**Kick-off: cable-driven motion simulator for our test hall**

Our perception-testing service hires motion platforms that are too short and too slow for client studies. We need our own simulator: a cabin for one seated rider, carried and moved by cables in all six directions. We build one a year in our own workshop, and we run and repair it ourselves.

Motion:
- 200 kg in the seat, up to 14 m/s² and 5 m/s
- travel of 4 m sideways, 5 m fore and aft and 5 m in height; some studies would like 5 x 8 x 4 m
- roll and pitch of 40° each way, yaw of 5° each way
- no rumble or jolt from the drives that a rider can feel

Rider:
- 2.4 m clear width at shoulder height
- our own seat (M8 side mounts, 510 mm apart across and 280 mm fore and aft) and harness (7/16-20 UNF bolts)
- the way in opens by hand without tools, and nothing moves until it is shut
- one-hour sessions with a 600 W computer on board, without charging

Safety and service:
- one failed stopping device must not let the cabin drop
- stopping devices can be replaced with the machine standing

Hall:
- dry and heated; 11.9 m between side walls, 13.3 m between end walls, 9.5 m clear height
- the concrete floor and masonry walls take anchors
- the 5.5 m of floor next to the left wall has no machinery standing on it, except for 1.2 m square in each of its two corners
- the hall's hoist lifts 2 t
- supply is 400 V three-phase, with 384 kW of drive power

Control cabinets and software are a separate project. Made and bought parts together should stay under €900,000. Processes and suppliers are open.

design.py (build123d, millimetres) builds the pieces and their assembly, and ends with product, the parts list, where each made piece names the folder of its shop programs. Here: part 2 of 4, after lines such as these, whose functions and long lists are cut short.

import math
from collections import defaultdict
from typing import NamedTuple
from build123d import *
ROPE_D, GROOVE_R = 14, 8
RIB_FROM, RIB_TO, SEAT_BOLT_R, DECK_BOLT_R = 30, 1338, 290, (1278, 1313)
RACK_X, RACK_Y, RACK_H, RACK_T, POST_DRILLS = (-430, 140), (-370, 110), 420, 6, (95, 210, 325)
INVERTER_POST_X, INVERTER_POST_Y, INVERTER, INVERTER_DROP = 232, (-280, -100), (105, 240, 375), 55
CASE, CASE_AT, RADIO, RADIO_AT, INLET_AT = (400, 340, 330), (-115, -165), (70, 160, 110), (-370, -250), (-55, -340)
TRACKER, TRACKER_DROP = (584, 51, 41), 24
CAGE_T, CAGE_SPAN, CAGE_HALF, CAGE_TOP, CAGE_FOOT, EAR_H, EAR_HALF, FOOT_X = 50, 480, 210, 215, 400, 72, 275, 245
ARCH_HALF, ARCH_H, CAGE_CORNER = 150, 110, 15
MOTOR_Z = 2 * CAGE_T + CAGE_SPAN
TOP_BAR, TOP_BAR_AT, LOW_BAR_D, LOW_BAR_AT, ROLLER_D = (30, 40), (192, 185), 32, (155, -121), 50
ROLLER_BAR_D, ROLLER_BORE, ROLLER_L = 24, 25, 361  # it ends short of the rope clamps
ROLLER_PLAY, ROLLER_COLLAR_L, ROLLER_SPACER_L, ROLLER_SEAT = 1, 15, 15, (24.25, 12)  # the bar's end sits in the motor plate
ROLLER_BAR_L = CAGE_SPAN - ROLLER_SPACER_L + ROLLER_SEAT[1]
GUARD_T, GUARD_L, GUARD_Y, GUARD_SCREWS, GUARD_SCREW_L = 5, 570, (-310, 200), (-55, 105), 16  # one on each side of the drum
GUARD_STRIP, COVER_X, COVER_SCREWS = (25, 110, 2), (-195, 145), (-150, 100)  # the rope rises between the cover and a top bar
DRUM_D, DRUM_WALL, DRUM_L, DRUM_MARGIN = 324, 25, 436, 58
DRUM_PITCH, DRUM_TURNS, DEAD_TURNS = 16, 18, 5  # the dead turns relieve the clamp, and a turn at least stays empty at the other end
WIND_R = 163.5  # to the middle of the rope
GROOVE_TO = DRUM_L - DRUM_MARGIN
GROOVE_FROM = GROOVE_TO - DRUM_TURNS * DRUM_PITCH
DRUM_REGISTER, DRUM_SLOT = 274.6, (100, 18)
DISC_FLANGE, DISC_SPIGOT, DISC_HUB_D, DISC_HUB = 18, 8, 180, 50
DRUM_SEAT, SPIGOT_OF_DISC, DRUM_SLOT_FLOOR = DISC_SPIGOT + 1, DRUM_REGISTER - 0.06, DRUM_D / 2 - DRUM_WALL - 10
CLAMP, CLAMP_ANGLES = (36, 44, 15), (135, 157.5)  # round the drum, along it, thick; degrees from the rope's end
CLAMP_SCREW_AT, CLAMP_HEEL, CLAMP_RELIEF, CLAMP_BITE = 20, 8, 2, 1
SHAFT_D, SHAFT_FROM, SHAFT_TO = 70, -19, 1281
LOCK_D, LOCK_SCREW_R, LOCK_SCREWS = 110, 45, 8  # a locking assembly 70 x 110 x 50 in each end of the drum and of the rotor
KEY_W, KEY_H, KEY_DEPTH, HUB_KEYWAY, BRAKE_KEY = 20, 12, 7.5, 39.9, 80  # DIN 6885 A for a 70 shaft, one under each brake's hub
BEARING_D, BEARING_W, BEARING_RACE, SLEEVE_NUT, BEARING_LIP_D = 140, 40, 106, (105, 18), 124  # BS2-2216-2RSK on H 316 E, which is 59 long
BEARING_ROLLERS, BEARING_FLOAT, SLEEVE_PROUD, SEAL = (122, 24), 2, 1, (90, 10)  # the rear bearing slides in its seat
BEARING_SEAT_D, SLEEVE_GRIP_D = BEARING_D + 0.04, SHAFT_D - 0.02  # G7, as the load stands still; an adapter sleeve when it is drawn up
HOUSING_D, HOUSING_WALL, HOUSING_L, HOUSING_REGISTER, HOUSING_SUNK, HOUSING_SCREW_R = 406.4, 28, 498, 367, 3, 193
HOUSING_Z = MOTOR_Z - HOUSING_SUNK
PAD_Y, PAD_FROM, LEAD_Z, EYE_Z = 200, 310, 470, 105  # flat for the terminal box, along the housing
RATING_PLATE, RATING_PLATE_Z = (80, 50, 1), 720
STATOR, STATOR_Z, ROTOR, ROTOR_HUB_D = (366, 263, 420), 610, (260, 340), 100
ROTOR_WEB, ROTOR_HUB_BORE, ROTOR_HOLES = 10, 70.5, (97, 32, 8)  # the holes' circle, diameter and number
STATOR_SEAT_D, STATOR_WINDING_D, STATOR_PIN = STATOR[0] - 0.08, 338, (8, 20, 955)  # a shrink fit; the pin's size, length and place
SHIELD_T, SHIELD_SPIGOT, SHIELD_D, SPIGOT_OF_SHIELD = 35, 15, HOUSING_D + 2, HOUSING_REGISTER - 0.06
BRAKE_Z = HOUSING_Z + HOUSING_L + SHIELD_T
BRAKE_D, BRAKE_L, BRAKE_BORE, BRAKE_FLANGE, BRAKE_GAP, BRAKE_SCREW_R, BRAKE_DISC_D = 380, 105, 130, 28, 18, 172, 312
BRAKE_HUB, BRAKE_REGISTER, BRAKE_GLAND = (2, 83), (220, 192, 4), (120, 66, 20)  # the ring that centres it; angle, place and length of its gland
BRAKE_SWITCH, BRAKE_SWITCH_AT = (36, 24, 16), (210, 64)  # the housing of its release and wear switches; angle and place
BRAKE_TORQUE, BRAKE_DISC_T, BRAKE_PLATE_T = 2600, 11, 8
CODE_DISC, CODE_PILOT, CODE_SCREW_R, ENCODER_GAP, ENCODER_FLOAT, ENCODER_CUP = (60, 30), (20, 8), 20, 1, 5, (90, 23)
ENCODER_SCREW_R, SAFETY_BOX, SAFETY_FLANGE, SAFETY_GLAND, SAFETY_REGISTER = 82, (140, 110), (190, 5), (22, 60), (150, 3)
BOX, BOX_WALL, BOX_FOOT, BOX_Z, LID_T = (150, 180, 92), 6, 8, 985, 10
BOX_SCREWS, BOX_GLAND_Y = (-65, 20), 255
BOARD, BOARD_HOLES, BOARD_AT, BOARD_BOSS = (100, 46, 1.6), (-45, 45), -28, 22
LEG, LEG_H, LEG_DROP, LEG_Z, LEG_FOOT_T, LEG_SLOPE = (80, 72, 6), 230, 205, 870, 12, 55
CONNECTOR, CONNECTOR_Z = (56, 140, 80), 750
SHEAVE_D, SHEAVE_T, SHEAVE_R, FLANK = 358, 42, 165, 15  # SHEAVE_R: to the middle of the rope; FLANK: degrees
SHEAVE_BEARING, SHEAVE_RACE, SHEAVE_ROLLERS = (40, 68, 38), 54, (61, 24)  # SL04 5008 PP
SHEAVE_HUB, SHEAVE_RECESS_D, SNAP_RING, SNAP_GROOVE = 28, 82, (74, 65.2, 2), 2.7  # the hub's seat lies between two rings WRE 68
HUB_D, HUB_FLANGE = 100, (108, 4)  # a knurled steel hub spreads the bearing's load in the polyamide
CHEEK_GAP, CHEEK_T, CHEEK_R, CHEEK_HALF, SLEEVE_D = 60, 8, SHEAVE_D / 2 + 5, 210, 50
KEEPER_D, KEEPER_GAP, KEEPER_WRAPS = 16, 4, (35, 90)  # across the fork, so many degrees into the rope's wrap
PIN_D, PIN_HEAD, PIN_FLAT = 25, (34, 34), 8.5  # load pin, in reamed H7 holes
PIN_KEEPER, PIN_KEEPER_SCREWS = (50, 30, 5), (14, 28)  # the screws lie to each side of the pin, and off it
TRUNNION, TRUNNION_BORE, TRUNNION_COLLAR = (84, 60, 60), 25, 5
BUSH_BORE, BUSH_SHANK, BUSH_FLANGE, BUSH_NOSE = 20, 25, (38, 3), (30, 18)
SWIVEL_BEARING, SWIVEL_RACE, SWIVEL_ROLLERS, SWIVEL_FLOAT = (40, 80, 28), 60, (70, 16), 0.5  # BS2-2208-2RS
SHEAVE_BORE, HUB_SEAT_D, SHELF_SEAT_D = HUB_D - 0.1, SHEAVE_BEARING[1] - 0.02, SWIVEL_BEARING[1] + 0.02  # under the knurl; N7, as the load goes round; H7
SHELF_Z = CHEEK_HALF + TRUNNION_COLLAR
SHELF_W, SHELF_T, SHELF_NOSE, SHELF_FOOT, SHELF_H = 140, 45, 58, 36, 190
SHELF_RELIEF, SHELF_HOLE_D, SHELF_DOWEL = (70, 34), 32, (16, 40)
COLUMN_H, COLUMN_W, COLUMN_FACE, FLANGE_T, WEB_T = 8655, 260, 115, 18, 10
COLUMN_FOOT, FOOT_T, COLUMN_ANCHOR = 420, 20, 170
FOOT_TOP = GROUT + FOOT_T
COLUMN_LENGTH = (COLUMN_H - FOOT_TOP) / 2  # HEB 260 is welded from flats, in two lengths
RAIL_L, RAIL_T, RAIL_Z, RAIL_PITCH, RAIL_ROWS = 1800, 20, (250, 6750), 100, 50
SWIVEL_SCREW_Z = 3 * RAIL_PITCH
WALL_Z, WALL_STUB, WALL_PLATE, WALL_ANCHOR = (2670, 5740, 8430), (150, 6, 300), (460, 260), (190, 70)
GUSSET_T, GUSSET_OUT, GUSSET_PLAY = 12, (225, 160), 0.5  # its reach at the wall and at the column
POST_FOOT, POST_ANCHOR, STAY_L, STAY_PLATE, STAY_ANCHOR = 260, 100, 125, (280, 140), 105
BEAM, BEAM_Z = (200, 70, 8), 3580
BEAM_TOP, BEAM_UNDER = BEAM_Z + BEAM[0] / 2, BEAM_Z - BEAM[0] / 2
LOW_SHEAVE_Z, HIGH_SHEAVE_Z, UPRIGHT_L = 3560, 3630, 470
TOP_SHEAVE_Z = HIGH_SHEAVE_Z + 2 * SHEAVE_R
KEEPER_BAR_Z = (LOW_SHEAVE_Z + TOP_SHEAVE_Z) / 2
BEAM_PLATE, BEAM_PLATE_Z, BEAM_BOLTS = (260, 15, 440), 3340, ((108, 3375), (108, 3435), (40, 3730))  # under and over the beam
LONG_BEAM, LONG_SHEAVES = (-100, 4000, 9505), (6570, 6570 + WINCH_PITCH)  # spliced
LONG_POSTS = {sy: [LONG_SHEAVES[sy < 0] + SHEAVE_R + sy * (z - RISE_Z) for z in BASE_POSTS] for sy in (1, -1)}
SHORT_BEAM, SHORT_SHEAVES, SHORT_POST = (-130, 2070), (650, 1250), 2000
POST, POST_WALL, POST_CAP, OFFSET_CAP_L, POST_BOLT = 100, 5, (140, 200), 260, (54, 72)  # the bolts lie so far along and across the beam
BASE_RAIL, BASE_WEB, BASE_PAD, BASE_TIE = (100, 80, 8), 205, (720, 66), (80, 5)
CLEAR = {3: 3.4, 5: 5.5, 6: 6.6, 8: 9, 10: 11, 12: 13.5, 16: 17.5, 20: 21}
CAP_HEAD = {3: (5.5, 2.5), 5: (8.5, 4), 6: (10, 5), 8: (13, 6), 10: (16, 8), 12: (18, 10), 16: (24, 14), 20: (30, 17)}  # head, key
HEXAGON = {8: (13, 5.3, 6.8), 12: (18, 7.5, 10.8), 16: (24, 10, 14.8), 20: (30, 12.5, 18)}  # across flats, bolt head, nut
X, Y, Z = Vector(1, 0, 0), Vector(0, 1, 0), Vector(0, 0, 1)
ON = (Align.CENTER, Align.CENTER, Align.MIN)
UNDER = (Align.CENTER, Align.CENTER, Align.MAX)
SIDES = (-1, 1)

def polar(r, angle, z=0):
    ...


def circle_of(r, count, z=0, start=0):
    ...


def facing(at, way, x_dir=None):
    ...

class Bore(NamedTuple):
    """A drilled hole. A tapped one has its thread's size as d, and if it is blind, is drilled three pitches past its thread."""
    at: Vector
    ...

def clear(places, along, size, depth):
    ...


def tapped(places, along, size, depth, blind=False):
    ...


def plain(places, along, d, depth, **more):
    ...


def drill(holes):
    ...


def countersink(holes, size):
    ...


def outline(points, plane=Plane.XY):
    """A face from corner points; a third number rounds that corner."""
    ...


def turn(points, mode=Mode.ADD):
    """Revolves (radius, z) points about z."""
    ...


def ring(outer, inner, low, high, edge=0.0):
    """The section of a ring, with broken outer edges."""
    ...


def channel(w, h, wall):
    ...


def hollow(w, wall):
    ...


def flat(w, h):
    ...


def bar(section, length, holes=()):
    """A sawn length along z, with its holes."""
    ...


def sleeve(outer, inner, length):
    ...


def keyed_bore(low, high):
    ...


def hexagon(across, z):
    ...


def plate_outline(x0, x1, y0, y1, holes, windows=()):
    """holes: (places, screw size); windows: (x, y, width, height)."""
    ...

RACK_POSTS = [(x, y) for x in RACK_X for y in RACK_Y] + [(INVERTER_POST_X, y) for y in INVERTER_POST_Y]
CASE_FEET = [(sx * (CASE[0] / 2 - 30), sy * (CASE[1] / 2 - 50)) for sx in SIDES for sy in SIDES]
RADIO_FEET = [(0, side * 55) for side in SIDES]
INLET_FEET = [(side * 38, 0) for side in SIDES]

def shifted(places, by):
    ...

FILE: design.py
def rack_floor_outline():
    holes = RACK_POSTS + shifted(CASE_FEET, CASE_AT) + shifted(RADIO_FEET, RADIO_AT)
    return plate_outline(RACK_X[0] - 15, INVERTER_POST_X + 15, RACK_Y[0] - 15, RACK_Y[1] + 15, [(holes, 6)], [(CASE_AT[0], -115, 280, 350)])


def make_rack_floor():
    with BuildPart() as part:
        extrude(rack_floor_outline(), RACK_T, dir=Z)
        drill(INLET_THREADS)
    return part.part


INLET_THREADS = tapped(shifted(INLET_FEET, INLET_AT), Z, 6, RACK_T)
CASE_THREADS = tapped(CASE_FEET, Z, 6, 14)
RADIO_THREADS = tapped(RADIO_FEET, Z, 6, 14)
INVERTER_THREADS = tapped([(0, y - sum(INVERTER_POST_Y) / 2, z) for y in INVERTER_POST_Y for z in POST_DRILLS[::2]], X, 6, 14)
TRACKER_THREADS = tapped([(0, r - sum(DECK_BOLT_R) / 2, 0) for r in DECK_BOLT_R], -Z, 8, 16)


def make_computer_case():
    with BuildPart() as part:
        Box(*CASE, align=ON)
        fillet(part.edges().filter_by(Axis.Y), 25)
        with Locations(*[(x, -CASE[1] / 2, CASE[2] / 2) for x in (-150, -90, 90, 150)]):
            Box(14, 20, CASE[2] - 60)
        with Locations(facing((30, -CASE[1] / 2, 100), -Y)):
            Cylinder(28, 14, align=ON)
        drill(CASE_THREADS)
    return part.part


def make_radio():
    with BuildPart() as part:
        Box(*RADIO, align=ON)
        fillet(part.edges().filter_by(Axis.Z), 6)
        with Locations(*[(0, side * 50, RADIO[2]) for side in SIDES]):
            Cylinder(4, 70, align=ON)
        drill(RADIO_THREADS)
    return part.part


def make_inverter():
    """Its back is x = 0; heights count from the foot of its posts."""
    with BuildPart() as part:
        low = RACK_H - INVERTER_DROP - INVERTER[2]
        with Locations((0, 0, low)):
            Box(*INVERTER, align=(Align.MIN, Align.CENTER, Align.MIN))
        fillet(part.edges().filter_by(Axis.Z).group_by(Axis.X)[-1], 18)
        with Locations(*[(INVERTER[0], 0, low + 25 + 12 * k) for k in range(5)]):
            Box(6, 150, 5, mode=Mode.SUBTRACT)
        drill(INVERTER_THREADS)
    return part.part


def make_power_inlet():
    with BuildPart() as part:
        with BuildSketch():
            SlotOverall(100, 46)
        extrude(amount=-6)
        turn([(0, -6), (16, -6), (16, -80), (29, -95), (29, -175), (24, -175), (24, -140), (0, -140)])
        drill(clear(INLET_FEET, -Z, 6, 6))
    return part.part


def make_inlet_plug():
    with BuildPart() as part:
        turn([(0, 35), (24, 35), (24, 0), (33, 0), (33, -62), (26, -75), (0, -75)])
    return part.part


def make_tracker():
    """Three cameras in a bar that looks along +y, under its mounting block."""
    with BuildPart() as part:
        with Locations((0, 0, -TRACKER_DROP)):
            Box(*TRACKER, align=UNDER)
        fillet(part.edges().filter_by(Axis.X), 8)
        Box(44, 56, TRACKER_DROP + 10, align=UNDER)
        with Locations(*[facing((x, TRACKER[1] / 2, -TRACKER_DROP - TRACKER[2] / 2), -Y) for x in (-260, 0, 260)]):
            Cylinder(11, 4, align=ON, mode=Mode.SUBTRACT)
        drill(TRACKER_THREADS)
    return part.part


# ======== Winch

def cage_outline():
    foot, ear = -CAGE_FOOT, EAR_H - CAGE_FOOT
    half = [(ARCH_HALF - 30, foot + ARCH_H, 30), (ARCH_HALF, foot), (EAR_HALF, foot), (EAR_HALF, ear), (CAGE_HALF, ear, 11), (CAGE_HALF, CAGE_TOP, CAGE_CORNER)]
    return outline(half + [(-p[0], *p[1:]) for p in reversed(half)])


TOP_BARS = [Vector(side * TOP_BAR_AT[0], TOP_BAR_AT[1], 0) for side in SIDES]
JIG_HOLES = TOP_BARS + [Vector(side * (CAGE_HALF - 20), 60 - CAGE_FOOT, 0) for side in SIDES]  # hold a plate on the mill and in the welding jig
BAR_SINK = (20, 16)  # counterbore for the roller bar's screw
FOOT_HOLES = clear([(side * FOOT_X, EAR_H - CAGE_FOOT, CAGE_T / 2) for side in SIDES], -Y, 16, EAR_H)
ENCODER_SCREWS = circle_of(ENCODER_SCREW_R, 2)
HOUSING_SCREWS = circle_of(HOUSING_SCREW_R, 8, 0, 20)  # their friction holds both brakes at once
GUARD_THREADS = [hole for side in SIDES for hole in tapped([(side * CAGE_HALF, y, CAGE_T / 2) for y in GUARD_SCREWS], X * -side, 6, 13, blind=True)]


def roller_bar_end(housing):
    return Vector(LOW_BAR_AT[0] if housing else -LOW_BAR_AT[0], LOW_BAR_AT[1], 0)


def cage_holes(housing):
    edges = FOOT_HOLES + GUARD_THREADS + tapped([(x if housing else -x, CAGE_TOP, CAGE_T / 2) for x in COVER_SCREWS], -Y, 6, 13, blind=True)
    if housing:
        return clear(HOUSING_SCREWS, Z, 12, CAGE_T) + plain([roller_bar_end(True)], Z, ROLLER_SEAT[0], ROLLER_SEAT[1] + 1, blind=True) + edges
    return tapped(shifted(ENCODER_SCREWS, Z * CAGE_T), -Z, 8, 18, blind=True) + clear([roller_bar_end(False)], Z, 12, CAGE_T) + edges


def cage_plate(housing):
    """z = 0 faces the drum. The bearing goes in from the other side, so the two plates' lips locate the shaft between them."""
    with BuildPart() as part:
        extrude(cage_outline(), CAGE_T, dir=Z)
        mouth = CAGE_T if housing else CAGE_T - SAFETY_REGISTER[1]
        turn([(0, 0), (BEARING_LIP_D / 2, 0), (BEARING_LIP_D / 2, CAGE_T - BEARING_W), (BEARING_SEAT_D / 2, CAGE_T - BEARING_W), (BEARING_SEAT_D / 2, mouth - 1),
              (BEARING_SEAT_D / 2 + 1, mouth), (0, mouth)], Mode.SUBTRACT)
        if housing:
            turn(ring(SHIELD_D, SPIGOT_OF_SHIELD, CAGE_T - HOUSING_SUNK, CAGE_T), Mode.SUBTRACT)
        else:
            turn(ring(SAFETY_REGISTER[0], 0, mouth, CAGE_T), Mode.SUBTRACT)
            with Locations(roller_bar_end(False) + Z * CAGE_T):
                Cylinder(BAR_SINK[0] / 2, BAR_SINK[1], align=UNDER, mode=Mode.SUBTRACT)
        drill(cage_holes(housing) + clear(JIG_HOLES, Z, 6, CAGE_T))
    return part.part


def make_free_plate():
    return cage_plate(False)


def make_motor_plate():
    return cage_plate(True)


BAR_THREADS = tapped([(0, 0, 0)], Z, 12, 24, blind=True)


def make_top_bar():
    return bar(flat(*TOP_BAR), CAGE_SPAN)


def make_low_bar():
    with BuildPart() as part:
        Cylinder(LOW_BAR_D / 2, CAGE_SPAN, align=ON)
    return part.part


def make_roller_bar():
    """With its one screw and the spacer out, it slides from its seat in the motor plate, and comes away with the roller."""
    with BuildPart() as part:
        Cylinder(ROLLER_BAR_D / 2, ROLLER_BAR_L, align=ON)
        drill(BAR_THREADS)
    return part.part


def make_pressure_roller():
    """Turns on its bar, 1 mm off the rope, and keeps slack turns in their groove"""
    return sleeve(ROLLER_D, ROLLER_BORE, ROLLER_L)


def make_roller_collar():
    return sleeve(LOW_BAR_D, ROLLER_BAR_D, ROLLER_COLLAR_L)


ROLLER_SPACER_BORE = 13


def make_roller_spacer():
    return sleeve(LOW_BAR_D, ROLLER_SPACER_BORE, ROLLER_SPACER_L)


def make_guard_screw():
    """Its flange spreads the load on the polycarbonate."""
    with BuildPart() as part:
        turn([(0, -GUARD_SCREW_L), (3, -GUARD_SCREW_L), (3, 0), (6.8, 0), (6.8, 1.2), (5, 1.2), (4, 2.7), (2.5, 3.3), (0, 3.3)])
        extrude(hexagon(4, 3.3), -2.2, mode=Mode.SUBTRACT)
    return part.part


def pane_holes(screws):
    """A pane's x runs along the winch from the middle of the cage; it is screwed to the edges of both cage plates."""
    return [Vector(side * (CAGE_SPAN + CAGE_T) / 2, y) for side in SIDES for y in screws]


def pane_outline(edges, screws):
    return plate_outline(-GUARD_L / 2, GUARD_L / 2, *edges, [(pane_holes(screws), 6)])


def make_drum_guard():
    return bar(pane_outline(GUARD_Y, GUARD_SCREWS), GUARD_T)


def make_drum_cover():
    return bar(pane_outline(COVER_X, COVER_SCREWS), GUARD_T)


def make_guard_strip():
    """Keeps a guard from drumming on the cage."""
    return bar(flat(*GUARD_STRIP[:2]), GUARD_STRIP[2], clear([(0, 0, 0)], Z, 6, GUARD_STRIP[2]))


def clamp_place(angle):
    """On the drum's barrel, under the middle of the rope's first turn; z points out, y along the drum."""
    return facing(polar(DRUM_D / 2, angle, GROOVE_TO - DRUM_PITCH * angle / 360), polar(1, angle), polar(1, angle + 90))


DRUM_THREADS = [Bore(clamp_place(a).position + Z * CLAMP_SCREW_AT, -polar(1, a), 10, DRUM_WALL + 1, True) for a in CLAMP_ANGLES]
GROOVE_AT = WIND_R + GROOVE_R - ROPE_D / 2  # radius to the middle of the groove's arc


def make_drum():
    """A left-hand groove, which runs out into slots; the rope's tail is tucked into one. It is milled true to the hubs, as the lathe can't swing it"""
    helix = [polar(GROOVE_AT, -22.5 * k, GROOVE_FROM + DRUM_PITCH * k / 16) for k in range(16 * DRUM_TURNS + 1)]
    with BuildLine() as path:  # eight arcs a turn
        arc = ThreePointArc(*helix[:3])
        for end in helix[4::2]:
            arc = TangentArc(arc @ 1, end, tangent=arc % 1)
    with BuildSketch(Plane(helix[0], x_dir=X, z_dir=path.line % 0)) as section:
        Circle(GROOVE_R - 0.02)
    with BuildPart() as part:
        bore, seat = DRUM_D / 2 - DRUM_WALL, DRUM_SEAT
        turn([(DRUM_REGISTER / 2, 0), (DRUM_D / 2, 0), (DRUM_D / 2, DRUM_L), (DRUM_REGISTER / 2, DRUM_L), (DRUM_REGISTER / 2, DRUM_L - seat),
              (bore, DRUM_L - seat), (bore, seat), (DRUM_REGISTER / 2, seat)])
        with BuildSketch(Plane.YZ.offset(DRUM_SLOT_FLOOR)):
            with Locations((0, GROOVE_FROM), (0, GROOVE_TO)):
                SlotOverall(*DRUM_SLOT)
        extrude(amount=2 * DRUM_WALL, mode=Mode.SUBTRACT)
        drill(DRUM_THREADS)
        sweep(section.sketch, path.line, mode=Mode.SUBTRACT)
    return part.part


DISC_WEB = DISC_FLANGE + DISC_SPIGOT
DISC_VENTS = circle_of(DISC_HUB_D / 2 - 12, 4, 0, 45)  # they also hold the blank on the mill


def make_drum_disc():
    with BuildPart() as part:
        spigot = SPIGOT_OF_DISC / 2
        turn([(DRUM_D / 2, 0), (DRUM_D / 2, DISC_FLANGE), (spigot, DISC_FLANGE), (spigot, DISC_WEB - 1), (spigot - 1, DISC_WEB),
              (DISC_HUB_D / 2, DISC_WEB), (DISC_HUB_D / 2, DISC_HUB), (LOCK_D / 2, DISC_HUB), (LOCK_D / 2, 1), (LOCK_D / 2 + 1, 0)])
        drill(clear(DISC_VENTS, Z, 6, DISC_HUB))
    return part.part


def make_locking_assembly():
    """Slit cones that its screws draw together, so that they centre the hub and grip it and the shaft. The screws are reached through the cage plate's bore"""
    with BuildPart() as part:
        turn(ring(LOCK_D + 0.02, SLEEVE_GRIP_D, 0, DISC_HUB, 1))
        with Locations(*circle_of(LOCK_SCREW_R, LOCK_SCREWS)):
            Cylinder(CAP_HEAD[10][0] / 2, 10, align=UNDER)
    return part.part


CLAMP_TOE, CLAMP_END = WIND_R + ROPE_D / 2 - CLAMP_BITE - DRUM_D / 2, CLAMP[1] - ROPE_D / 2
CLAMP_HOLE = clear([(0, CLAMP_SCREW_AT, CLAMP[2])], -Z, 10, CLAMP[2])


def make_rope_clamp():
    """A lever: its heel stands on the drum, and its screw draws its toe onto the rope."""
    with BuildPart() as part:
        toe, heel = ROPE_D / 2 + 1, CLAMP_END - CLAMP_HEEL
        section = [(-ROPE_D / 2, CLAMP_TOE), (toe, CLAMP_TOE), (toe, CLAMP_RELIEF), (heel, CLAMP_RELIEF), (heel, 0), (CLAMP_END, 0),
                   (CLAMP_END, CLAMP[2]), (-ROPE_D / 2, CLAMP[2])]
        extrude(outline(section, Plane.YZ), CLAMP[0] / 2, both=True)
        drill(CLAMP_HOLE)
        countersink(CLAMP_HOLE, 10)
    return part.part


BRAKE_KEYS_Z = (BRAKE_Z + sum(BRAKE_HUB) / 2, SHAFT_TO - 4 - BRAKE_KEY / 2)
KEYWAYS = dict(zip((1, -1), BRAKE_KEYS_Z))  # side of the shaft: middle
CODE_SCREWS = circle_of(CODE_SCREW_R, 2, 0, 90)
SHAFT_END_HOLES = [hole for z, way in ((SHAFT_FROM, Z), (SHAFT_TO, -Z)) for hole in plain([Z * z], way, CODE_PILOT[0], CODE_PILOT[1] + 3, blind=True, reamed=True)
                   + tapped(shifted(CODE_SCREWS, Z * z), way, 6, 15, blind=True)]


def make_winch_shaft():
    """Ground bar; the bearings grip it with adapter sleeves, and drum and rotor with locking assemblies, so it needs no shoulders."""
    with BuildPart() as part:
        with Locations((0, 0, SHAFT_FROM)):
            Cylinder(SHAFT_D / 2, SHAFT_TO - SHAFT_FROM, align=ON)
        for side, z in KEYWAYS.items():
            with BuildSketch(Plane.YZ.offset(side * (SHAFT_D / 2 - KEY_DEPTH))):
                with Locations((0, z)):
                    SlotOverall(BRAKE_KEY, KEY_W, rotation=90)
            extrude(amount=side * KEY_DEPTH, mode=Mode.SUBTRACT)
        drill(SHAFT_END_HOLES)
    return part.part


def make_roller_bearing_outer():
    with BuildPart() as part:
        turn(ring(BEARING_D, BEARING_RACE + 0.1, 0, BEARING_W, 1.5))
        with Locations((0, 0, BEARING_W / 2)):
            Cylinder(BEARING_ROLLERS[0] / 2 + 0.05, BEARING_ROLLERS[1] + 0.1, mode=Mode.SUBTRACT)
    return part.part


def make_roller_bearing_inner():
    """With its rollers, adapter sleeve and lock nut."""
    with BuildPart() as part:
        nut, top = SLEEVE_NUT[0] / 2, BEARING_W + SLEEVE_NUT[1]
        turn([(SLEEVE_GRIP_D / 2, -SLEEVE_PROUD), (SHAFT_D / 2 + 7, -SLEEVE_PROUD), (SHAFT_D / 2 + 7, 0), (BEARING_RACE / 2, 0),
              (BEARING_RACE / 2, BEARING_W), (nut - 5, BEARING_W), (nut, BEARING_W + 5), (nut, top), (SLEEVE_GRIP_D / 2, top)])
        turn(ring(BEARING_ROLLERS[0], BEARING_RACE - 2, (BEARING_W - BEARING_ROLLERS[1]) / 2, (BEARING_W + BEARING_ROLLERS[1]) / 2))
        with Locations(*circle_of(nut, 4, top)):
            Box(8, 8, SLEEVE_NUT[1], align=UNDER, mode=Mode.SUBTRACT)
    return part.part


def make_shaft_seal():
    """Keeps grease from the brake linings"""
    with BuildPart() as part:
        case, lip = SEAL[0] / 2, SHAFT_D / 2
        turn([(case, 0), (case, SEAL[1]), (lip + 1, SEAL[1]), (lip + 1, 5), (lip - 0.2, 3), (lip + 1, 1), (lip + 3, 1), (lip + 3, 7), (case - 2, 7), (case - 2, 0)])
    return part.part


STACK_FROM = STATOR_Z + (STATOR[2] - ROTOR[1]) / 2
HOUSING_SEAT, HOUSING_SHOULDER, HOUSING_MOUTH = HOUSING_SUNK + 3, STACK_FROM - HOUSING_Z, STACK_FROM + ROTOR[1] + 5 - HOUSING_Z

HOUSING_BORED = HOUSING_D / 2 - STATOR[0] / 2  # the wall that is left round the stator
HOUSING_PIN_HOLE = plain([(0, PAD_Y, STATOR_PIN[2] - HOUSING_Z)], -Y, STATOR_PIN[0] - 0.02, HOUSING_BORED, reamed=True)
HOUSING_END_THREADS = tapped(HOUSING_SCREWS, Z, 12, 27, blind=True) + tapped(shifted(HOUSING_SCREWS, Z * HOUSING_L), -Z, 12, 27, blind=True)
HOUSING_TOP_HOLES = (tapped([(0, PAD_Y, BOX_Z - HOUSING_Z + z) for z in BOX_SCREWS], -Y, 8, HOUSING_BORED)
                     + tapped([(0, HOUSING_D / 2, EYE_Z)], -Y, 12, HOUSING_BORED + 1) + [Bore(Vector(0, PAD_Y, LEAD_Z), -Y, 25, HOUSING_BORED)])
HOUSING_LEG_THREADS = [Bore(Vector(side * HOUSING_D / 2, 0, LEG_Z - HOUSING_Z), X * -side, 16, HOUSING_BORED + 1, True) for side in SIDES]


def make_motor_housing():
    """Bored from thick tube. The stator is shrunk in from the rear, past its pin, up to the shoulder."""
    with BuildPart() as part:
        seat, shoulder, register = STATOR_SEAT_D / 2, HOUSING_D / 2 - HOUSING_WALL, HOUSING_REGISTER / 2
        turn([(register, 0), (HOUSING_D / 2, 0), (HOUSING_D / 2, HOUSING_L), (register, HOUSING_L), (register, HOUSING_MOUTH + 2), (seat, HOUSING_MOUTH),
              (seat, HOUSING_SHOULDER), (shoulder, HOUSING_SHOULDER), (shoulder, HOUSING_SEAT), (register, HOUSING_SEAT)])
        with Locations((0, PAD_Y, PAD_FROM)):
            Box(HOUSING_D, 10, HOUSING_L, align=(Align.CENTER, Align.MIN, Align.MIN), mode=Mode.SUBTRACT)
        drill(HOUSING_END_THREADS + HOUSING_TOP_HOLES + HOUSING_LEG_THREADS + HOUSING_PIN_HOLE)
    return part.part


def make_rating_plate():
    """Bent to the housing, on the side away from the rope; its lettering is left off."""
    with BuildPart() as part:
        length, height, thick = RATING_PLATE
        turn(ring(HOUSING_D + 2 * thick, HOUSING_D, -length / 2, length / 2))
        Box(HOUSING_D, height, length, align=(Align.MAX, Align.CENTER, Align.CENTER), mode=Mode.INTERSECT)
    return part.part


BRAKE_SCREWS = circle_of(BRAKE_SCREW_R, 4, 0, 45)
SHIELD_THREADS = tapped(shifted(BRAKE_SCREWS, Z * SHIELD_T), -Z, 16, SHIELD_T + SHIELD_SPIGOT)
SHIELD_SINK = (19, 13)


SHIELD_FLOOR = SHIELD_T - SEAL[1]


def brake_register(top):
    """The groove that centres a brake on the face at top."""
    turn(ring(BRAKE_REGISTER[0], BRAKE_REGISTER[1], top - BRAKE_REGISTER[2] - 1, top), Mode.SUBTRACT)


def make_motor_shield():
    """It slides over the rear bearing, and caps it toward the brakes."""
    with BuildPart() as part:
        spigot, seat, seal = SPIGOT_OF_SHIELD / 2, BEARING_SEAT_D / 2, SEAL[0] / 2
        turn([(seat + 1, -SHIELD_SPIGOT), (spigot - 1, -SHIELD_SPIGOT), (spigot, 1 - SHIELD_SPIGOT), (spigot, 0), (SHIELD_D / 2, 0), (SHIELD_D / 2, SHIELD_T),
              (seal + 1, SHIELD_T), (seal, SHIELD_T - 1), (seal, SHIELD_FLOOR), (seat, SHIELD_FLOOR), (seat, 1 - SHIELD_SPIGOT)])
        brake_register(SHIELD_T)
        with Locations(*shifted(HOUSING_SCREWS, Z * SHIELD_T)):
            Cylinder(SHIELD_SINK[0] / 2, SHIELD_SINK[1], align=UNDER, mode=Mode.SUBTRACT)
        drill(clear(HOUSING_SCREWS, Z, 12, SHIELD_T) + SHIELD_THREADS)
    return part.part


def make_stator():
    """Laminations between potted end windings; a groove along their back clocks the leads."""
    with BuildPart() as part:
        outer, inner, length = STATOR[0] / 2, STATOR[1] / 2, STATOR[2]
        head, winding = (length - ROTOR[1]) / 2, STATOR_WINDING_D / 2
        turn([(inner + 6, 0), (winding, 0), (winding, head), (outer, head), (outer, length - head), (winding, length - head), (winding, length),
              (inner + 6, length), (inner + 6, length - head), (inner, length - head), (inner, head), (inner + 6, head)])
        with Locations((0, outer, 0)):
            Box(STATOR_PIN[0] + 0.2, 8, length, align=ON, mode=Mode.SUBTRACT)
    return part.part


ROTOR_Z = MOTOR_Z + SLEEVE_NUT[1]
REAR_BEARING_Z = BRAKE_Z - SEAL[1] - BEARING_FLOAT  # its face toward the brakes; its nut faces the rotor
ROTOR_LOCKS = (STACK_FROM + ROTOR_WEB + DISC_HUB, STACK_FROM + ROTOR[1])  # the faces with their screws, which are reached from the rear


def make_rotor():
    """A ring of magnets. Its nose stops on the drum bearing's nut, and two locking assemblies centre it and clamp it to the shaft without play."""
    with BuildPart() as part:
        start, (circle, hole, count) = STACK_FROM - ROTOR_Z, ROTOR_HOLES
        end, floor = start + ROTOR[1], start + ROTOR_WEB
        turn([(ROTOR_HUB_BORE / 2, 0), (ROTOR_HUB_D / 2, 0), (ROTOR_HUB_D / 2, start), (ROTOR[0] / 2, start), (ROTOR[0] / 2, end), (LOCK_D / 2 + 1, end),
              (LOCK_D / 2, end - 1), (LOCK_D / 2, floor), (ROTOR_HUB_BORE / 2, floor)])
        drill(plain(circle_of(circle, count, start), Z, hole, ROTOR[1]))
    return part.part


BRAKE_THREADS = tapped(shifted(ENCODER_SCREWS, Z * BRAKE_L), -Z, 6, 14)
BRAKE_ARMATURE = BRAKE_FLANGE + BRAKE_GAP
BRAKE_MIDDLE = BRAKE_ARMATURE - BRAKE_DISC_T - BRAKE_PLATE_T / 2  # of the plate between the two discs


def make_brake():
    """Friction flange with its centring ring, middle plate on the distance bolts, coil carrier, cable gland, switches and hand-release yoke."""
    with BuildPart() as part:
        turn(ring(BRAKE_D, BRAKE_BORE, 0, BRAKE_FLANGE, 2))
        turn(ring(BRAKE_DISC_D + 4, 0, 2 * BRAKE_MIDDLE - BRAKE_ARMATURE, BRAKE_FLANGE), Mode.SUBTRACT)
        turn(ring(BRAKE_DISC_D + 14, BRAKE_BORE, BRAKE_MIDDLE - BRAKE_PLATE_T / 2, BRAKE_MIDDLE + BRAKE_PLATE_T / 2))
        with Locations(*circle_of(BRAKE_SCREW_R, 16, BRAKE_FLANGE)):
            Cylinder(12, BRAKE_GAP, align=ON)
        turn(ring(BRAKE_D, BRAKE_BORE, BRAKE_ARMATURE, BRAKE_L, 2))
        turn(ring(BRAKE_D + 16, BRAKE_D - 2, BRAKE_L - 20, BRAKE_L - 8))
        with Locations(*[facing((0, side * BRAKE_D / 2, BRAKE_L - 14), Y * side) for side in SIDES]):
            Cylinder(5, 42, align=ON)
        with Locations(facing(polar(BRAKE_D / 2 - 1, *BRAKE_GLAND[:2]), polar(1, BRAKE_GLAND[0]))):
            Cylinder(10, BRAKE_GLAND[2] + 1, align=ON)
        with Locations(facing(polar(BRAKE_D / 2 - 3, *BRAKE_SWITCH_AT), polar(1, BRAKE_SWITCH_AT[0]), Z)):
            Box(*BRAKE_SWITCH, align=ON)
        turn(ring(BRAKE_REGISTER[0] - 0.06, BRAKE_REGISTER[1] + 4, -BRAKE_REGISTER[2], 1, 0.5))
        brake_register(BRAKE_L)
        drill(clear(BRAKE_SCREWS, Z, 16, BRAKE_L) + BRAKE_THREADS)
    return part.part


def make_brake_disc():
    """Both lined discs, and the hub on whose splines they slide."""
    with BuildPart() as part:
        hub = BRAKE_BORE - 8
        turn(ring(hub, 0, *BRAKE_HUB))
        for side in SIDES:
            middle, half = BRAKE_MIDDLE + side * (BRAKE_PLATE_T + BRAKE_DISC_T) / 2, BRAKE_DISC_T / 2 - 0.1
            turn(ring(BRAKE_DISC_D, hub - 2, middle - half, middle + half))
        keyed_bore(*BRAKE_HUB)
    return part.part


ENCODER_BORE = CODE_DISC[0] + 2 * ENCODER_GAP


def make_motor_encoder():
    """Its spigot centres it in the brake's bore, and its cup reaches round the code disc."""
    with BuildPart() as part:
        spigot, floor = BRAKE_BORE / 2 - 0.03, SHAFT_TO + CODE_DISC[1] + ENCODER_FLOAT - BRAKE_Z - 2 * BRAKE_L
        bore, cup, mouth = ENCODER_BORE / 2, ENCODER_CUP[0] / 2, floor - ENCODER_CUP[1]
        turn([(0, floor), (bore, floor), (bore, mouth + 1), (bore + 1, mouth), (cup, mouth), (cup, -4), (spigot - 0.5, -4), (spigot, -3.5), (spigot, 0),
              (ENCODER_SCREW_R + 10, 0), (ENCODER_SCREW_R + 10, 6), (55, 6), (55, 68), (48, 75), (0, 75)])
        with Locations(facing((0, -50, 45), -Y)):
            Cylinder(11, 30, align=ON)
        drill(clear(ENCODER_SCREWS, Z, 6, 6))
    return part.part


def make_safety_encoder():
    """Its box also covers the front bearing and its lock nut; a rim centres it in the cage plate."""
    with BuildPart() as part:
        Cylinder(SAFETY_FLANGE[0] / 2, SAFETY_FLANGE[1], align=ON)
        turn(ring(SAFETY_REGISTER[0] - 0.06, BEARING_D + 2, 0.5 - SAFETY_REGISTER[1], 1, 0.5))
        with BuildSketch():
            RectangleRounded(SAFETY_BOX[0], SAFETY_BOX[0], 38)
        extrude(amount=SAFETY_BOX[1])
        with Locations(facing((0, SAFETY_BOX[0] / 2, SAFETY_GLAND[1]), Y)):
            Cylinder(10, SAFETY_GLAND[0], align=ON)
        Cylinder(SLEEVE_NUT[0] / 2 + 4, ENCODER_FLOAT - SHAFT_FROM, align=ON, mode=Mode.SUBTRACT)
        Cylinder(ENCODER_BORE / 2, CODE_DISC[1] + ENCODER_FLOAT - SHAFT_FROM, align=ON, mode=Mode.SUBTRACT)
        drill(clear(ENCODER_SCREWS, Z, 8, SAFETY_FLANGE[1]))
    return part.part


CODE_SINK = (11, 17)


def make_code_disc():
    """Centred by its pilot in the ground end of the winch shaft, at z = 0, and driven by two screws. Its rim carries the code."""
    with BuildPart() as part:
        (disc, thick), pilot = CODE_DISC, CODE_PILOT[0] / 2 - 0.01
        turn([(0, -CODE_PILOT[1]), (pilot - 1, -CODE_PILOT[1]), (pilot, 1 - CODE_PILOT[1]), (pilot, 0), (disc / 2, 0), (disc / 2, thick), (0, thick)])
        with Locations(*shifted(CODE_SCREWS, Z * thick)):
            Cylinder(CODE_SINK[0] / 2, CODE_SINK[1], align=UNDER, mode=Mode.SUBTRACT)
        drill(clear(CODE_SCREWS, Z, 6, thick))
    return part.part


BOX_TOP = BOX_FOOT + BOX[2]
LID_SCREWS = [Vector(BOX[0] / 2 - 9, 9 - BOX[1] / 2, 0) * side for side in SIDES]
BOARD_SCREWS = [Vector(x, BOARD_AT, BOX_FOOT + BOARD_BOSS) for x in BOARD_HOLES]
GLAND_Z = BOX_GLAND_Y - PAD_Y
BOX_GLANDS = {"power": (32, Vector(BOX[0] / 2, 45, GLAND_Z), X), "thermistor": (20, Vector(-BOX[0] / 2, 0, GLAND_Z), -X),
              "feed 1": (20, Vector(BOX[0] / 2, -5, GLAND_Z), X), "feed 2": (20, Vector(BOX[0] / 2, -40, GLAND_Z), X),
              "brake 1": (20, Vector(-35, -BOX[1] / 2, GLAND_Z), -Y), "brake 2": (20, Vector(35, -BOX[1] / 2, GLAND_Z), -Y)}
THERMISTOR_BLOCK = Vector(40, -70, BOX_FOOT + BOX_WALL)
GLAND_L, GLAND_BORES = 28, {32: 24.4, 20: 11.4}
BOX_THREADS = tapped(shifted(LID_SCREWS, Z * BOX_TOP), -Z, 6, 16) + tapped(BOARD_SCREWS, -Z, 3, 9)
STUD_Y = 25


def make_terminal_box():
    """z is up and y runs toward the drum; three power studs and the thermistor's terminals stand on its floor."""
    with BuildPart() as part:
        Box(70, BOX[1], BOX_FOOT, align=ON)
        with BuildSketch(Plane.XY.offset(BOX_FOOT)):
            RectangleRounded(BOX[0], BOX[1], 9)
        extrude(amount=BOX[2])
        with BuildSketch(Plane.XY.offset(BOX_FOOT + BOX_WALL)):
            Rectangle(BOX[0] - 2 * BOX_WALL, BOX[1] - 2 * BOX_WALL)
            with Locations(*LID_SCREWS):
                Circle(9, mode=Mode.SUBTRACT)
        extrude(amount=BOX[2], mode=Mode.SUBTRACT)
        with Locations(*BOARD_SCREWS):
            Cylinder(5, BOARD_BOSS - 1, align=UNDER)
        with Locations((0, STUD_Y, BOX_FOOT + BOX_WALL)):
            Box(100, 34, 16, align=ON)
            with Locations((-32, 0), (0, 0), (32, 0)):
                Cylinder(4, 38, align=ON)
        with Locations(*[facing((-BOX[0] / 2, side * 52, GLAND_Z), -X) for side in SIDES]):
            Cylinder(19, 4, align=ON)
        with Locations(THERMISTOR_BLOCK):
            Box(24, 14, 16, align=ON)
        for size, at, out in BOX_GLANDS.values():
            extrude(facing(at, out) * hexagon(size + 6, 0), 6)
            with Locations(facing(at, out)):
                Cylinder(0.56 * size, GLAND_L, align=ON)
            drill([Bore(at + out * GLAND_L, -out, GLAND_BORES[size], GLAND_L + BOX_WALL)])
        drill(BOX_THREADS + clear([(0, -z, 0) for z in BOX_SCREWS], Z, 8, BOX_FOOT + BOX_WALL)
              + [Bore(Vector(0, BOX_Z - HOUSING_Z - LEAD_Z, 0), Z, 25, BOX_FOOT + BOX_WALL)])
    return part.part


def make_terminal_lid():
    with BuildPart() as part:
        with BuildSketch():
            RectangleRounded(BOX[0] + 6, BOX[1] + 6, 12)
        extrude(amount=LID_T)
        chamfer(part.edges().group_by(Axis.Z)[-1], 3)
        drill(clear(LID_SCREWS, Z, 6, LID_T))
    return part.part


def make_brake_board():
    """Two separate channels, each with a brake coil's suppressor and service lamp; the second brake closes 0.2 s after the first"""
    with BuildPart() as part:
        Box(*BOARD, align=ON)
        with Locations(*[(x, 0) for x in BOARD_HOLES]):
            Hole(1.6)
    return part.part


def make_eye_bolt():
    with BuildPart() as part:
        turn([(0, -18), (6, -18), (6, 0), (15, 0), (13, 9), (0, 9)])
        with Locations((0, 0, 27)):
            Torus(21, 6, rotation=(90, 0, 0))
    return part.part


LEG_HOLES = clear([(0, 0, LEG_DROP)], Y, 16, LEG[2])
LEG_FOOT_THREAD = tapped([(0, FOOT_X - HOUSING_D / 2, 0)], Z, 20, LEG_FOOT_T)


def make_motor_leg():
    with BuildPart() as part:
        extrude(channel(*LEG), LEG_H, dir=Z)
        split(bisect_by=Plane((0, 0, LEG_H), z_dir=(0, math.sin(math.radians(LEG_SLOPE)), math.cos(math.radians(LEG_SLOPE)))), keep=Keep.BOTTOM)
        drill(LEG_HOLES)
    return part.part


def leg_foot_outline():
    with BuildSketch() as sketch:
        Rectangle(LEG[0] + 10, LEG[1] + 6, align=(Align.CENTER, Align.MIN))
    return sketch.sketch


def make_leg_foot():
    return bar(leg_foot_outline(), LEG_FOOT_T, LEG_FOOT_THREAD)


JACK_L = 250


def make_jack():
    with BuildPart() as part:
        turn([(0, 0), (24, 0), (24, 6), (14, 18), (14, 30), (10, 30), (10, JACK_L), (0, JACK_L)])
        extrude(hexagon(HEXAGON[20][0], 30), 16)
    return part.part


CONNECTOR_SCREWS = [(0, side * (CONNECTOR[1] / 2 + 10)) for side in SIDES]


def make_connector():
    """Keyed socket for the cabinet's cables: power, thermistor, brakes and their switches, encoders and load pin."""
    with BuildPart() as part:
        Box(CONNECTOR[0], CONNECTOR[1] + 40, 6, align=ON)
        Box(*CONNECTOR, align=ON)
        fillet(part.edges().group_by(Axis.Z)[-1], 6)
        with Locations((CONNECTOR[0] / 2, 0, CONNECTOR[2] / 2)):
            Box(40, 104, 36, mode=Mode.SUBTRACT)
        with Locations((CONNECTOR[0] / 2 - 10, 25, CONNECTOR[2] / 2 + 18)):
            Box(20, 6, 6)
        drill(clear(CONNECTOR_SCREWS, Z, 6, 6))
    return part.part


# ======== Sheaves and swivel pulleys

SHEAVE_ARC = SHEAVE_R + GROOVE_R - ROPE_D / 2
HUB_SHOULDER = SHEAVE_T / 2 - HUB_FLANGE[1]


def make_sheave():
    with BuildPart() as part:
        Cylinder(SHEAVE_D / 2, SHEAVE_T)
        with BuildSketch(Plane.XZ):
            with BuildLine():
                foot = Vector(SHEAVE_ARC, 0) + polar(GROOVE_R, 90 + FLANK)
                lip = foot + polar(20, FLANK)
                ThreePointArc(foot, (SHEAVE_ARC - GROOVE_R, 0), (foot.X, -foot.Y))
                Polyline(foot, lip, (lip.X, -lip.Y), (foot.X, -foot.Y))
            make_face()
        revolve(axis=Axis.Z, mode=Mode.SUBTRACT)
        top, seat, recess = SHEAVE_T / 2, SHEAVE_BORE / 2, HUB_FLANGE[0] / 2 + 0.5
        turn([(0, -top), (seat, -top), (seat, HUB_SHOULDER - 1), (seat + 1, HUB_SHOULDER), (recess, HUB_SHOULDER), (recess, top), (0, top)], Mode.SUBTRACT)
    return part.part


HUB_OUTSIDE = [(HUB_D / 2 - 1, -SHEAVE_T / 2), (HUB_D / 2, 3 - SHEAVE_T / 2), (HUB_D / 2, HUB_SHOULDER), (HUB_FLANGE[0] / 2, HUB_SHOULDER), (HUB_FLANGE[0] / 2, SHEAVE_T / 2)]


def hub_recess(side):
    top, floor = side * SHEAVE_T / 2, side * (SHEAVE_HUB / 2 - 0.1)
    return [(SHEAVE_RECESS_D / 2, top), (SHEAVE_RECESS_D / 2, floor), (HUB_SEAT_D / 2 + 0.5, floor), (HUB_SEAT_D / 2, floor - side * 0.5)]


def make_sheave_hub():
    """Its knurl is pressed into the warmed sheave, and keeps its hold when the polyamide swells or creeps."""
    with BuildPart() as part:
        turn(HUB_OUTSIDE + hub_recess(1) + hub_recess(-1)[::-1])
    return part.part


def make_sheave_bearing_outer():
    """With one snap ring fitted, which stops it as it is pressed in."""
    with BuildPart() as part:
        turn(ring(SHEAVE_BEARING[1], SHEAVE_RACE + 0.1, (1 - SHEAVE_BEARING[2]) / 2, (SHEAVE_BEARING[2] - 1) / 2, 0.6))
        Cylinder(SHEAVE_ROLLERS[0] / 2 + 0.05, SHEAVE_ROLLERS[1] + 0.1, mode=Mode.SUBTRACT)
        rim = SHEAVE_HUB / 2 + SNAP_RING[2]
        turn(ring(*SNAP_RING[:2], SHEAVE_HUB / 2, rim))
        turn(ring(*SNAP_RING[:2], -rim, SNAP_GROOVE - rim), Mode.SUBTRACT)
    return part.part


def make_snap_ring():
    with BuildPart() as part:
        turn(ring(*SNAP_RING[:2], -SNAP_RING[2], 0))
        Box(SNAP_RING[0], 6, 3 * SNAP_RING[2], align=(Align.MIN, Align.CENTER, Align.CENTER), mode=Mode.SUBTRACT)
    return part.part


def make_sheave_bearing_inner():
    """With its rollers, which run between ribs of the outer ring."""
    with BuildPart() as part:
        Cylinder(SHEAVE_RACE / 2, SHEAVE_BEARING[2])
        Cylinder(SHEAVE_ROLLERS[0] / 2, SHEAVE_ROLLERS[1])
        Hole(SHEAVE_BEARING[0] / 2)
    return part.part


SLEEVE_RING_L, SLEEVE_BORE, SLEEVE_SEAT = (CHEEK_GAP - SHEAVE_BEARING[2]) / 2, 20.25, SHEAVE_BEARING[0] + 0.02  # a press fit
SLEEVE_END, PIN_SLEEVE_PLAY = CHEEK_GAP - 0.5, 0.5


def sleeve_outside(start):
    """z = 0 is the face of a cheek."""
    return [(SLEEVE_D / 2 - 0.5, start), (SLEEVE_D / 2, start + 0.5), (SLEEVE_D / 2, SLEEVE_RING_L), (SLEEVE_SEAT / 2, SLEEVE_RING_L),
            (SLEEVE_SEAT / 2, SLEEVE_END - 1), (SLEEVE_SEAT / 2 - 1, SLEEVE_END)]


def make_sheave_sleeve():
    """Carries the bearing; the axle bolt clamps collar, inner ring and sleeve ring between the cheeks"""
    with BuildPart() as part:
        turn(sleeve_outside(0) + [(SLEEVE_BORE / 2, SLEEVE_END), (SLEEVE_BORE / 2, 0)])
    return part.part


def make_pin_sleeve():
    """Shorter than the gap, so that all of the sheave's load passes through the load pin"""
    with BuildPart() as part:
        turn(sleeve_outside(2 * PIN_SLEEVE_PLAY) + [(PIN_D / 2, SLEEVE_END), (PIN_D / 2, 2 * PIN_SLEEVE_PLAY)])
    return part.part


def make_sleeve_ring():
    with BuildPart() as part:
        turn(ring(SLEEVE_D, SHEAVE_BEARING[0], 0, SLEEVE_RING_L, 0.5))
    return part.part


PIN_L = CHEEK_GAP + 2 * BEAM[2] + 4


def make_load_pin():
    """Its gauges lie in the two waists, just inside the webs. It is not clamped: a keeper in its slot holds it in, and turned toward the load."""
    with BuildPart() as part:
        pin, head = PIN_D / 2 - 0.015, PIN_HEAD[0] / 2
        turn([(0, -PIN_L), (pin - 1, -PIN_L), (pin, 1 - PIN_L), (pin, 0), (head, 0), (head, PIN_HEAD[1]), (7, PIN_HEAD[1]), (7, 50), (0, 50)])
        for z in (-BEAM[2] - 6, -BEAM[2] - CHEEK_GAP):
            turn(ring(PIN_D, PIN_D - 2, z, z + 6), Mode.SUBTRACT)
        with Locations((0, PIN_FLAT - 0.1, 0)):
            Box(PIN_HEAD[0], head, PIN_KEEPER[2] + 0.2, align=(Align.CENTER, Align.MIN, Align.MIN), mode=Mode.SUBTRACT)
    return part.part


KEEPER_SCREWS = [Vector(side * PIN_KEEPER_SCREWS[0], PIN_KEEPER_SCREWS[1]) for side in SIDES]


def pin_keeper_outline():
    """About the pin's axis; y points away from the load."""
    with BuildSketch() as sketch:
        with Locations((0, PIN_FLAT + PIN_KEEPER[1] / 2)):
            RectangleRounded(*PIN_KEEPER[:2], 3)
        with Locations(*KEEPER_SCREWS):
            Circle(CLEAR[8] / 2, mode=Mode.SUBTRACT)
    return sketch.sketch


def make_pin_keeper():
    return bar(pin_keeper_outline(), PIN_KEEPER[2])


def keeper_screws(up):
    """Along the beam and up from a column sheave's axle; the keeper lies toward the column, and up (1) or down (-1)."""
    return [((at.X - at.Y) / math.sqrt(2), up * (at.X + at.Y) / math.sqrt(2)) for at in KEEPER_SCREWS]


def fork_keepers(side):
    return [X * SHEAVE_R + polar(SHEAVE_D / 2 + KEEPER_GAP + KEEPER_D / 2, side * (180 - wrap)) for wrap in KEEPER_WRAPS]


def cheek_outline():
    """Pierced for keepers on both sides, so that the fork serves high and low."""
    with BuildSketch() as sketch:
        half, nose = TRUNNION[0] / 2, SHEAVE_R + KEEPER_D
        corner = Vector(nose, CHEEK_HALF) - X * SHEAVE_R
        angle = math.degrees(math.atan2(corner.Y, corner.X) - math.acos(CHEEK_R / corner.length))
        touch = X * SHEAVE_R + polar(CHEEK_R, angle)
        with BuildLine():
            Polyline(touch, (nose, CHEEK_HALF), (-half, CHEEK_HALF), (-half, -CHEEK_HALF), (nose, -CHEEK_HALF), (touch.X, -touch.Y))
            ThreePointArc((touch.X, -touch.Y), (SHEAVE_R + CHEEK_R, 0), touch)
        make_face()
        with Locations((SHEAVE_R, 0)):
            Circle(CLEAR[20] / 2, mode=Mode.SUBTRACT)
        with Locations(*fork_keepers(1), *fork_keepers(-1)):
            Circle(CLEAR[8] / 2, mode=Mode.SUBTRACT)
    return sketch.sketch


def make_rope_keeper():
    return sleeve(KEEPER_D, CLEAR[8], CHEEK_GAP)


def make_fork_cheek():
    return bar(cheek_outline(), CHEEK_T)


JOURNAL_TOP = TRUNNION_COLLAR + SWIVEL_BEARING[2] + 1
JOURNAL = [(SLEEVE_D / 2, 0), (SLEEVE_D / 2, TRUNNION_COLLAR), (SWIVEL_BEARING[0] / 2 + 0.008, TRUNNION_COLLAR), (SWIVEL_BEARING[0] / 2 + 0.008, JOURNAL_TOP - 1),
           (SWIVEL_BEARING[0] / 2 - 1, JOURNAL_TOP)]


def make_trunnion():
    """The rope runs through its bore, on the swivel's axis."""
    with BuildPart() as part:
        Box(*TRUNNION, align=UNDER)
        turn([(0, 0), *JOURNAL, (0, JOURNAL_TOP)])
        Hole(TRUNNION_BORE / 2)
    return part.part


BUSH_SEAT = TRUNNION_BORE + 0.1  # a press fit
BUSH_TOP = [(BUSH_NOSE[0] / 2, BUSH_NOSE[1]), (BUSH_NOSE[0] / 2, BUSH_FLANGE[1]), (BUSH_FLANGE[0] / 2, BUSH_FLANGE[1])]
BUSH_FOOT = [(BUSH_FLANGE[0] / 2, 0), (BUSH_SEAT / 2, 0), (BUSH_SEAT / 2, 1.5 - BUSH_SHANK), (BUSH_SEAT / 2 - 0.5, -BUSH_SHANK)]
BUSH_MOUTH = [(BUSH_BORE / 2, 4), (BUSH_BORE / 2 + 3.5, BUSH_NOSE[1])]


def make_rope_bush():
    """A bell mouth in the trunnion that the rope enters, so that it never touches steel; the bracket keeps it in"""
    with BuildPart() as part:
        turn(BUSH_TOP + BUSH_FOOT + [(BUSH_BORE / 2, -BUSH_SHANK)] + BUSH_MOUTH)
    return part.part


def make_swivel_bearing_outer():
    with BuildPart() as part:
        turn(ring(SWIVEL_BEARING[1], SWIVEL_RACE + 0.1, 0, SWIVEL_BEARING[2], 1))
        with Locations((0, 0, SWIVEL_BEARING[2] / 2)):
            Cylinder(SWIVEL_ROLLERS[0] / 2 + 0.05, SWIVEL_ROLLERS[1] + 0.1, mode=Mode.SUBTRACT)
    return part.part


def make_swivel_bearing_inner():
    """With its rollers. The bearing aligns itself and needs no setting: the one that the rope comes through takes the thrust, and the other floats."""
    with BuildPart() as part:
        turn(ring(SWIVEL_RACE, SWIVEL_BEARING[0], 0, SWIVEL_BEARING[2]))
        turn(ring(SWIVEL_ROLLERS[0], SWIVEL_RACE - 2, (SWIVEL_BEARING[2] - SWIVEL_ROLLERS[1]) / 2, (SWIVEL_BEARING[2] + SWIVEL_ROLLERS[1]) / 2))
    return part.part


SHELF_BACK, SHELF_SEAT, SHELF_CORNER = RAIL_T - COLUMN_FACE, SWIVEL_BEARING[2] + SWIVEL_FLOAT, 12
SHELF_SCREW_Z, DOWEL_OUT = SWIVEL_SCREW_Z - SHELF_Z, RAIL_T - 3
SHELF_HOLES = (clear([(SHELF_BACK + SHELF_FOOT, side * RAIL_ROWS, SHELF_SCREW_Z) for side in SIDES], -X, 16, SHELF_FOOT)
               + plain([(SHELF_BACK, 0, SHELF_SCREW_Z)], X, SHELF_DOWEL[0] - 0.02, SHELF_FOOT, reamed=True))


def shelf_outline():
    step = SHELF_BACK + SHELF_FOOT
    return outline([(SHELF_BACK, 0), (SHELF_NOSE, 0), (SHELF_NOSE, SHELF_T), (step, SHELF_T, SHELF_CORNER), (step, SHELF_H), (SHELF_BACK, SHELF_H)], Plane.XZ)


def make_swivel_bracket():
    """A dowel takes the thrust into the rail, and the long foot keeps it from prying its screws."""
    with BuildPart() as part:
        extrude(shelf_outline(), SHELF_W / 2, both=True)
        seat, relief, hole = SHELF_SEAT_D / 2, SHELF_RELIEF[0] / 2, SHELF_HOLE_D / 2
        turn([(0, 0), (seat + 1, 0), (seat, 1), (seat, SHELF_SEAT), (relief, SHELF_SEAT), (relief, SHELF_RELIEF[1]), (hole, SHELF_RELIEF[1]), (hole, SHELF_T), (0, SHELF_T)], Mode.SUBTRACT)
        drill(SHELF_HOLES)
    return part.part


# ======== Steelwork

BEAM_BOLT_AT = [(side * y, z) for side in SIDES for y, z in BEAM_BOLTS]
LOW_FLANGE_THREADS = tapped([(FLANGE_T / 2, y, z - FOOT_TOP) for y, z in BEAM_BOLT_AT], -X, 16, FLANGE_T)
RAIL_STEPS = range(RAIL_PITCH // 2, RAIL_L, RAIL_PITCH)
RAIL_HOLES = (tapped([(RAIL_T / 2, side * RAIL_ROWS, z) for side in SIDES for z in RAIL_STEPS], -X, 16, RAIL_T)
              + plain([(RAIL_T / 2, 0, z) for z in RAIL_STEPS], -X, SHELF_DOWEL[0] + 0.03, RAIL_T, reamed=True))
COLUMN_ANCHORS = [(sx * COLUMN_ANCHOR, sy * COLUMN_ANCHOR) for sx in SIDES for sy in SIDES]
WALL_ANCHORS = [(sx * WALL_ANCHOR[0], sy * WALL_ANCHOR[1]) for sx in SIDES for sy in SIDES]
POST_ANCHORS = [(sx * POST_ANCHOR, sy * POST_ANCHOR) for sx in SIDES for sy in SIDES]
STAY_ANCHORS = [(side * STAY_ANCHOR, 0) for side in SIDES]


def across_plate(places, length):
    """Clearance for M16 through a 20 mm plate that is sawn from wide flat bar."""
    return clear([(x, FOOT_T / 2, length / 2 + z) for x, z in places], -Y, 16, FOOT_T)


def make_low_flange():
    return bar(flat(FLANGE_T, COLUMN_W), COLUMN_LENGTH, LOW_FLANGE_THREADS)


def make_plain_flange():
    return bar(flat(FLANGE_T, COLUMN_W), COLUMN_LENGTH)


def make_column_web():
    return bar(flat(COLUMN_W - 2 * FLANGE_T, WEB_T), COLUMN_LENGTH)


def make_column_foot():
    return bar(flat(COLUMN_FOOT, FOOT_T), COLUMN_FOOT, across_plate(COLUMN_ANCHORS, COLUMN_FOOT))


def make_wall_stub():
    return bar(hollow(*WALL_STUB[:2]), WALL_STUB[2], vent(WALL_STUB[0], WALL_STUB[1], WALL_STUB[2] / 2))


def make_wall_plate():
    return bar(flat(WALL_PLATE[0], FOOT_T), WALL_PLATE[1], across_plate(WALL_ANCHORS, WALL_PLATE[1]))


def gusset_outline():
    """In a column's plan: it braces the stub to the wall plate, and reaches round the back flange to the web and the front flange, which takes the rope's pull."""
    back, inner, edge = -COLUMN_FACE - COLUMN_W, -COLUMN_FACE - FLANGE_T, COLUMN_W / 2 + GUSSET_PLAY
    wall, notch = back - WALL_STUB[2], back + FLANGE_T + GUSSET_PLAY
    return outline([(wall, WALL_STUB[0] / 2), (back, WALL_STUB[0] / 2), (back, edge), (notch, edge), (notch, WEB_T / 2), (inner, WEB_T / 2),
                    (inner, COLUMN_W / 2 - 10), (inner - 70, GUSSET_OUT[1]), (wall, GUSSET_OUT[0])])


def make_tie_gusset():
    return bar(gusset_outline(), GUSSET_T)


def make_post_foot():
    return bar(flat(POST_FOOT, FOOT_T), POST_FOOT, across_plate(POST_ANCHORS, POST_FOOT))


def make_post_stay():
    return bar(hollow(*BASE_TIE), STAY_L, vent(*BASE_TIE, STAY_L / 2))


def make_stay_plate():
    return bar(flat(STAY_PLATE[0], FOOT_T), STAY_PLATE[1], across_plate(STAY_ANCHORS, STAY_PLATE[1]))


def make_pulley_rail():
    return bar(flat(RAIL_T, COLUMN_W), RAIL_L, RAIL_HOLES)


BEAM_PLATE_HOLES = clear([(y, BEAM_PLATE[1] / 2, z - BEAM_PLATE_Z) for y, z in BEAM_BOLT_AT], -Y, 16, BEAM_PLATE[1])


def make_beam_plate():
    return bar(flat(*BEAM_PLATE[:2]), BEAM_PLATE[2], BEAM_PLATE_HOLES)

def beam_holes(start, end, sheaves, posts, hand):
    """A beam's channel lies along z with its back at y = 0; x is up in the left one, down in the right one."""
    def on_web(places):
        return [(hand * (z - BEAM_Z), 0, s - start) for s, z in places if start < s < end]

    return (clear(on_web(zip(sheaves, (LOW_SHEAVE_Z, HIGH_SHEAVE_Z))), Y, 20, BEAM[2])
            + plain(on_web([(SHEAVE_R, LOW_SHEAVE_Z)]), Y, PIN_D, BEAM[2], reamed=True)
            + tapped(on_web([(SHEAVE_R + s, LOW_SHEAVE_Z + z) for s, z in keeper_screws(1)]), Y, 8, BEAM[2])
            + clear([(-hand * BEAM[0] / 2, POST_BOLT[1] - CHEEK_GAP / 2, s + side * POST_BOLT[0] - start) for s in posts for side in SIDES], X * hand, 12, BEAM[2]))


# The outer channels are drilled for the posts of both long bases, so that they serve in either beam.
CHANNELS = {"inner": (*LONG_BEAM[:2], LONG_SHEAVES, ()), "outer": (*LONG_BEAM[1:], LONG_SHEAVES, LONG_POSTS[1] + LONG_POSTS[-1]),
            "short": (*SHORT_BEAM, SHORT_SHEAVES, (SHORT_POST,))}


def beam_channel(kind, hand):
    start, end, *_ = CHANNELS[kind]
    with BuildPart() as part:
        extrude(channel(*BEAM), end - start, dir=Z)
        drill(beam_holes(*CHANNELS[kind], 1))
        if hand < 0:
            mirror(about=Plane.YZ, mode=Mode.REPLACE)
    return part.part


def make_inner_channel_left():
    return beam_channel("inner", 1)


def make_inner_channel_right():
    return beam_channel("inner", -1)


def make_outer_channel_left():
    return beam_channel("outer", 1)


def make_outer_channel_right():
    return beam_channel("outer", -1)


def make_short_channel_left():
    return beam_channel("short", 1)


def make_short_channel_right():
    return beam_channel("short", -1)


def make_beam_tie():
    """Only one channel of a short beam meets the column; this carries the other"""
    return bar(flat(FOOT_T, CHEEK_GAP), BEAM[0])


UPRIGHT_HOLES = (plain([(0, 0, TOP_SHEAVE_Z - BEAM_TOP)], Y, PIN_D, BEAM[2], reamed=True) + plain([(0, 0, KEEPER_BAR_Z - BEAM_TOP)], Y, LOW_BAR_D, BEAM[2])
                 + tapped([(side * s, 0, TOP_SHEAVE_Z - BEAM_TOP + z) for s, z in keeper_screws(-1) for side in SIDES], Y, 8, BEAM[2]))
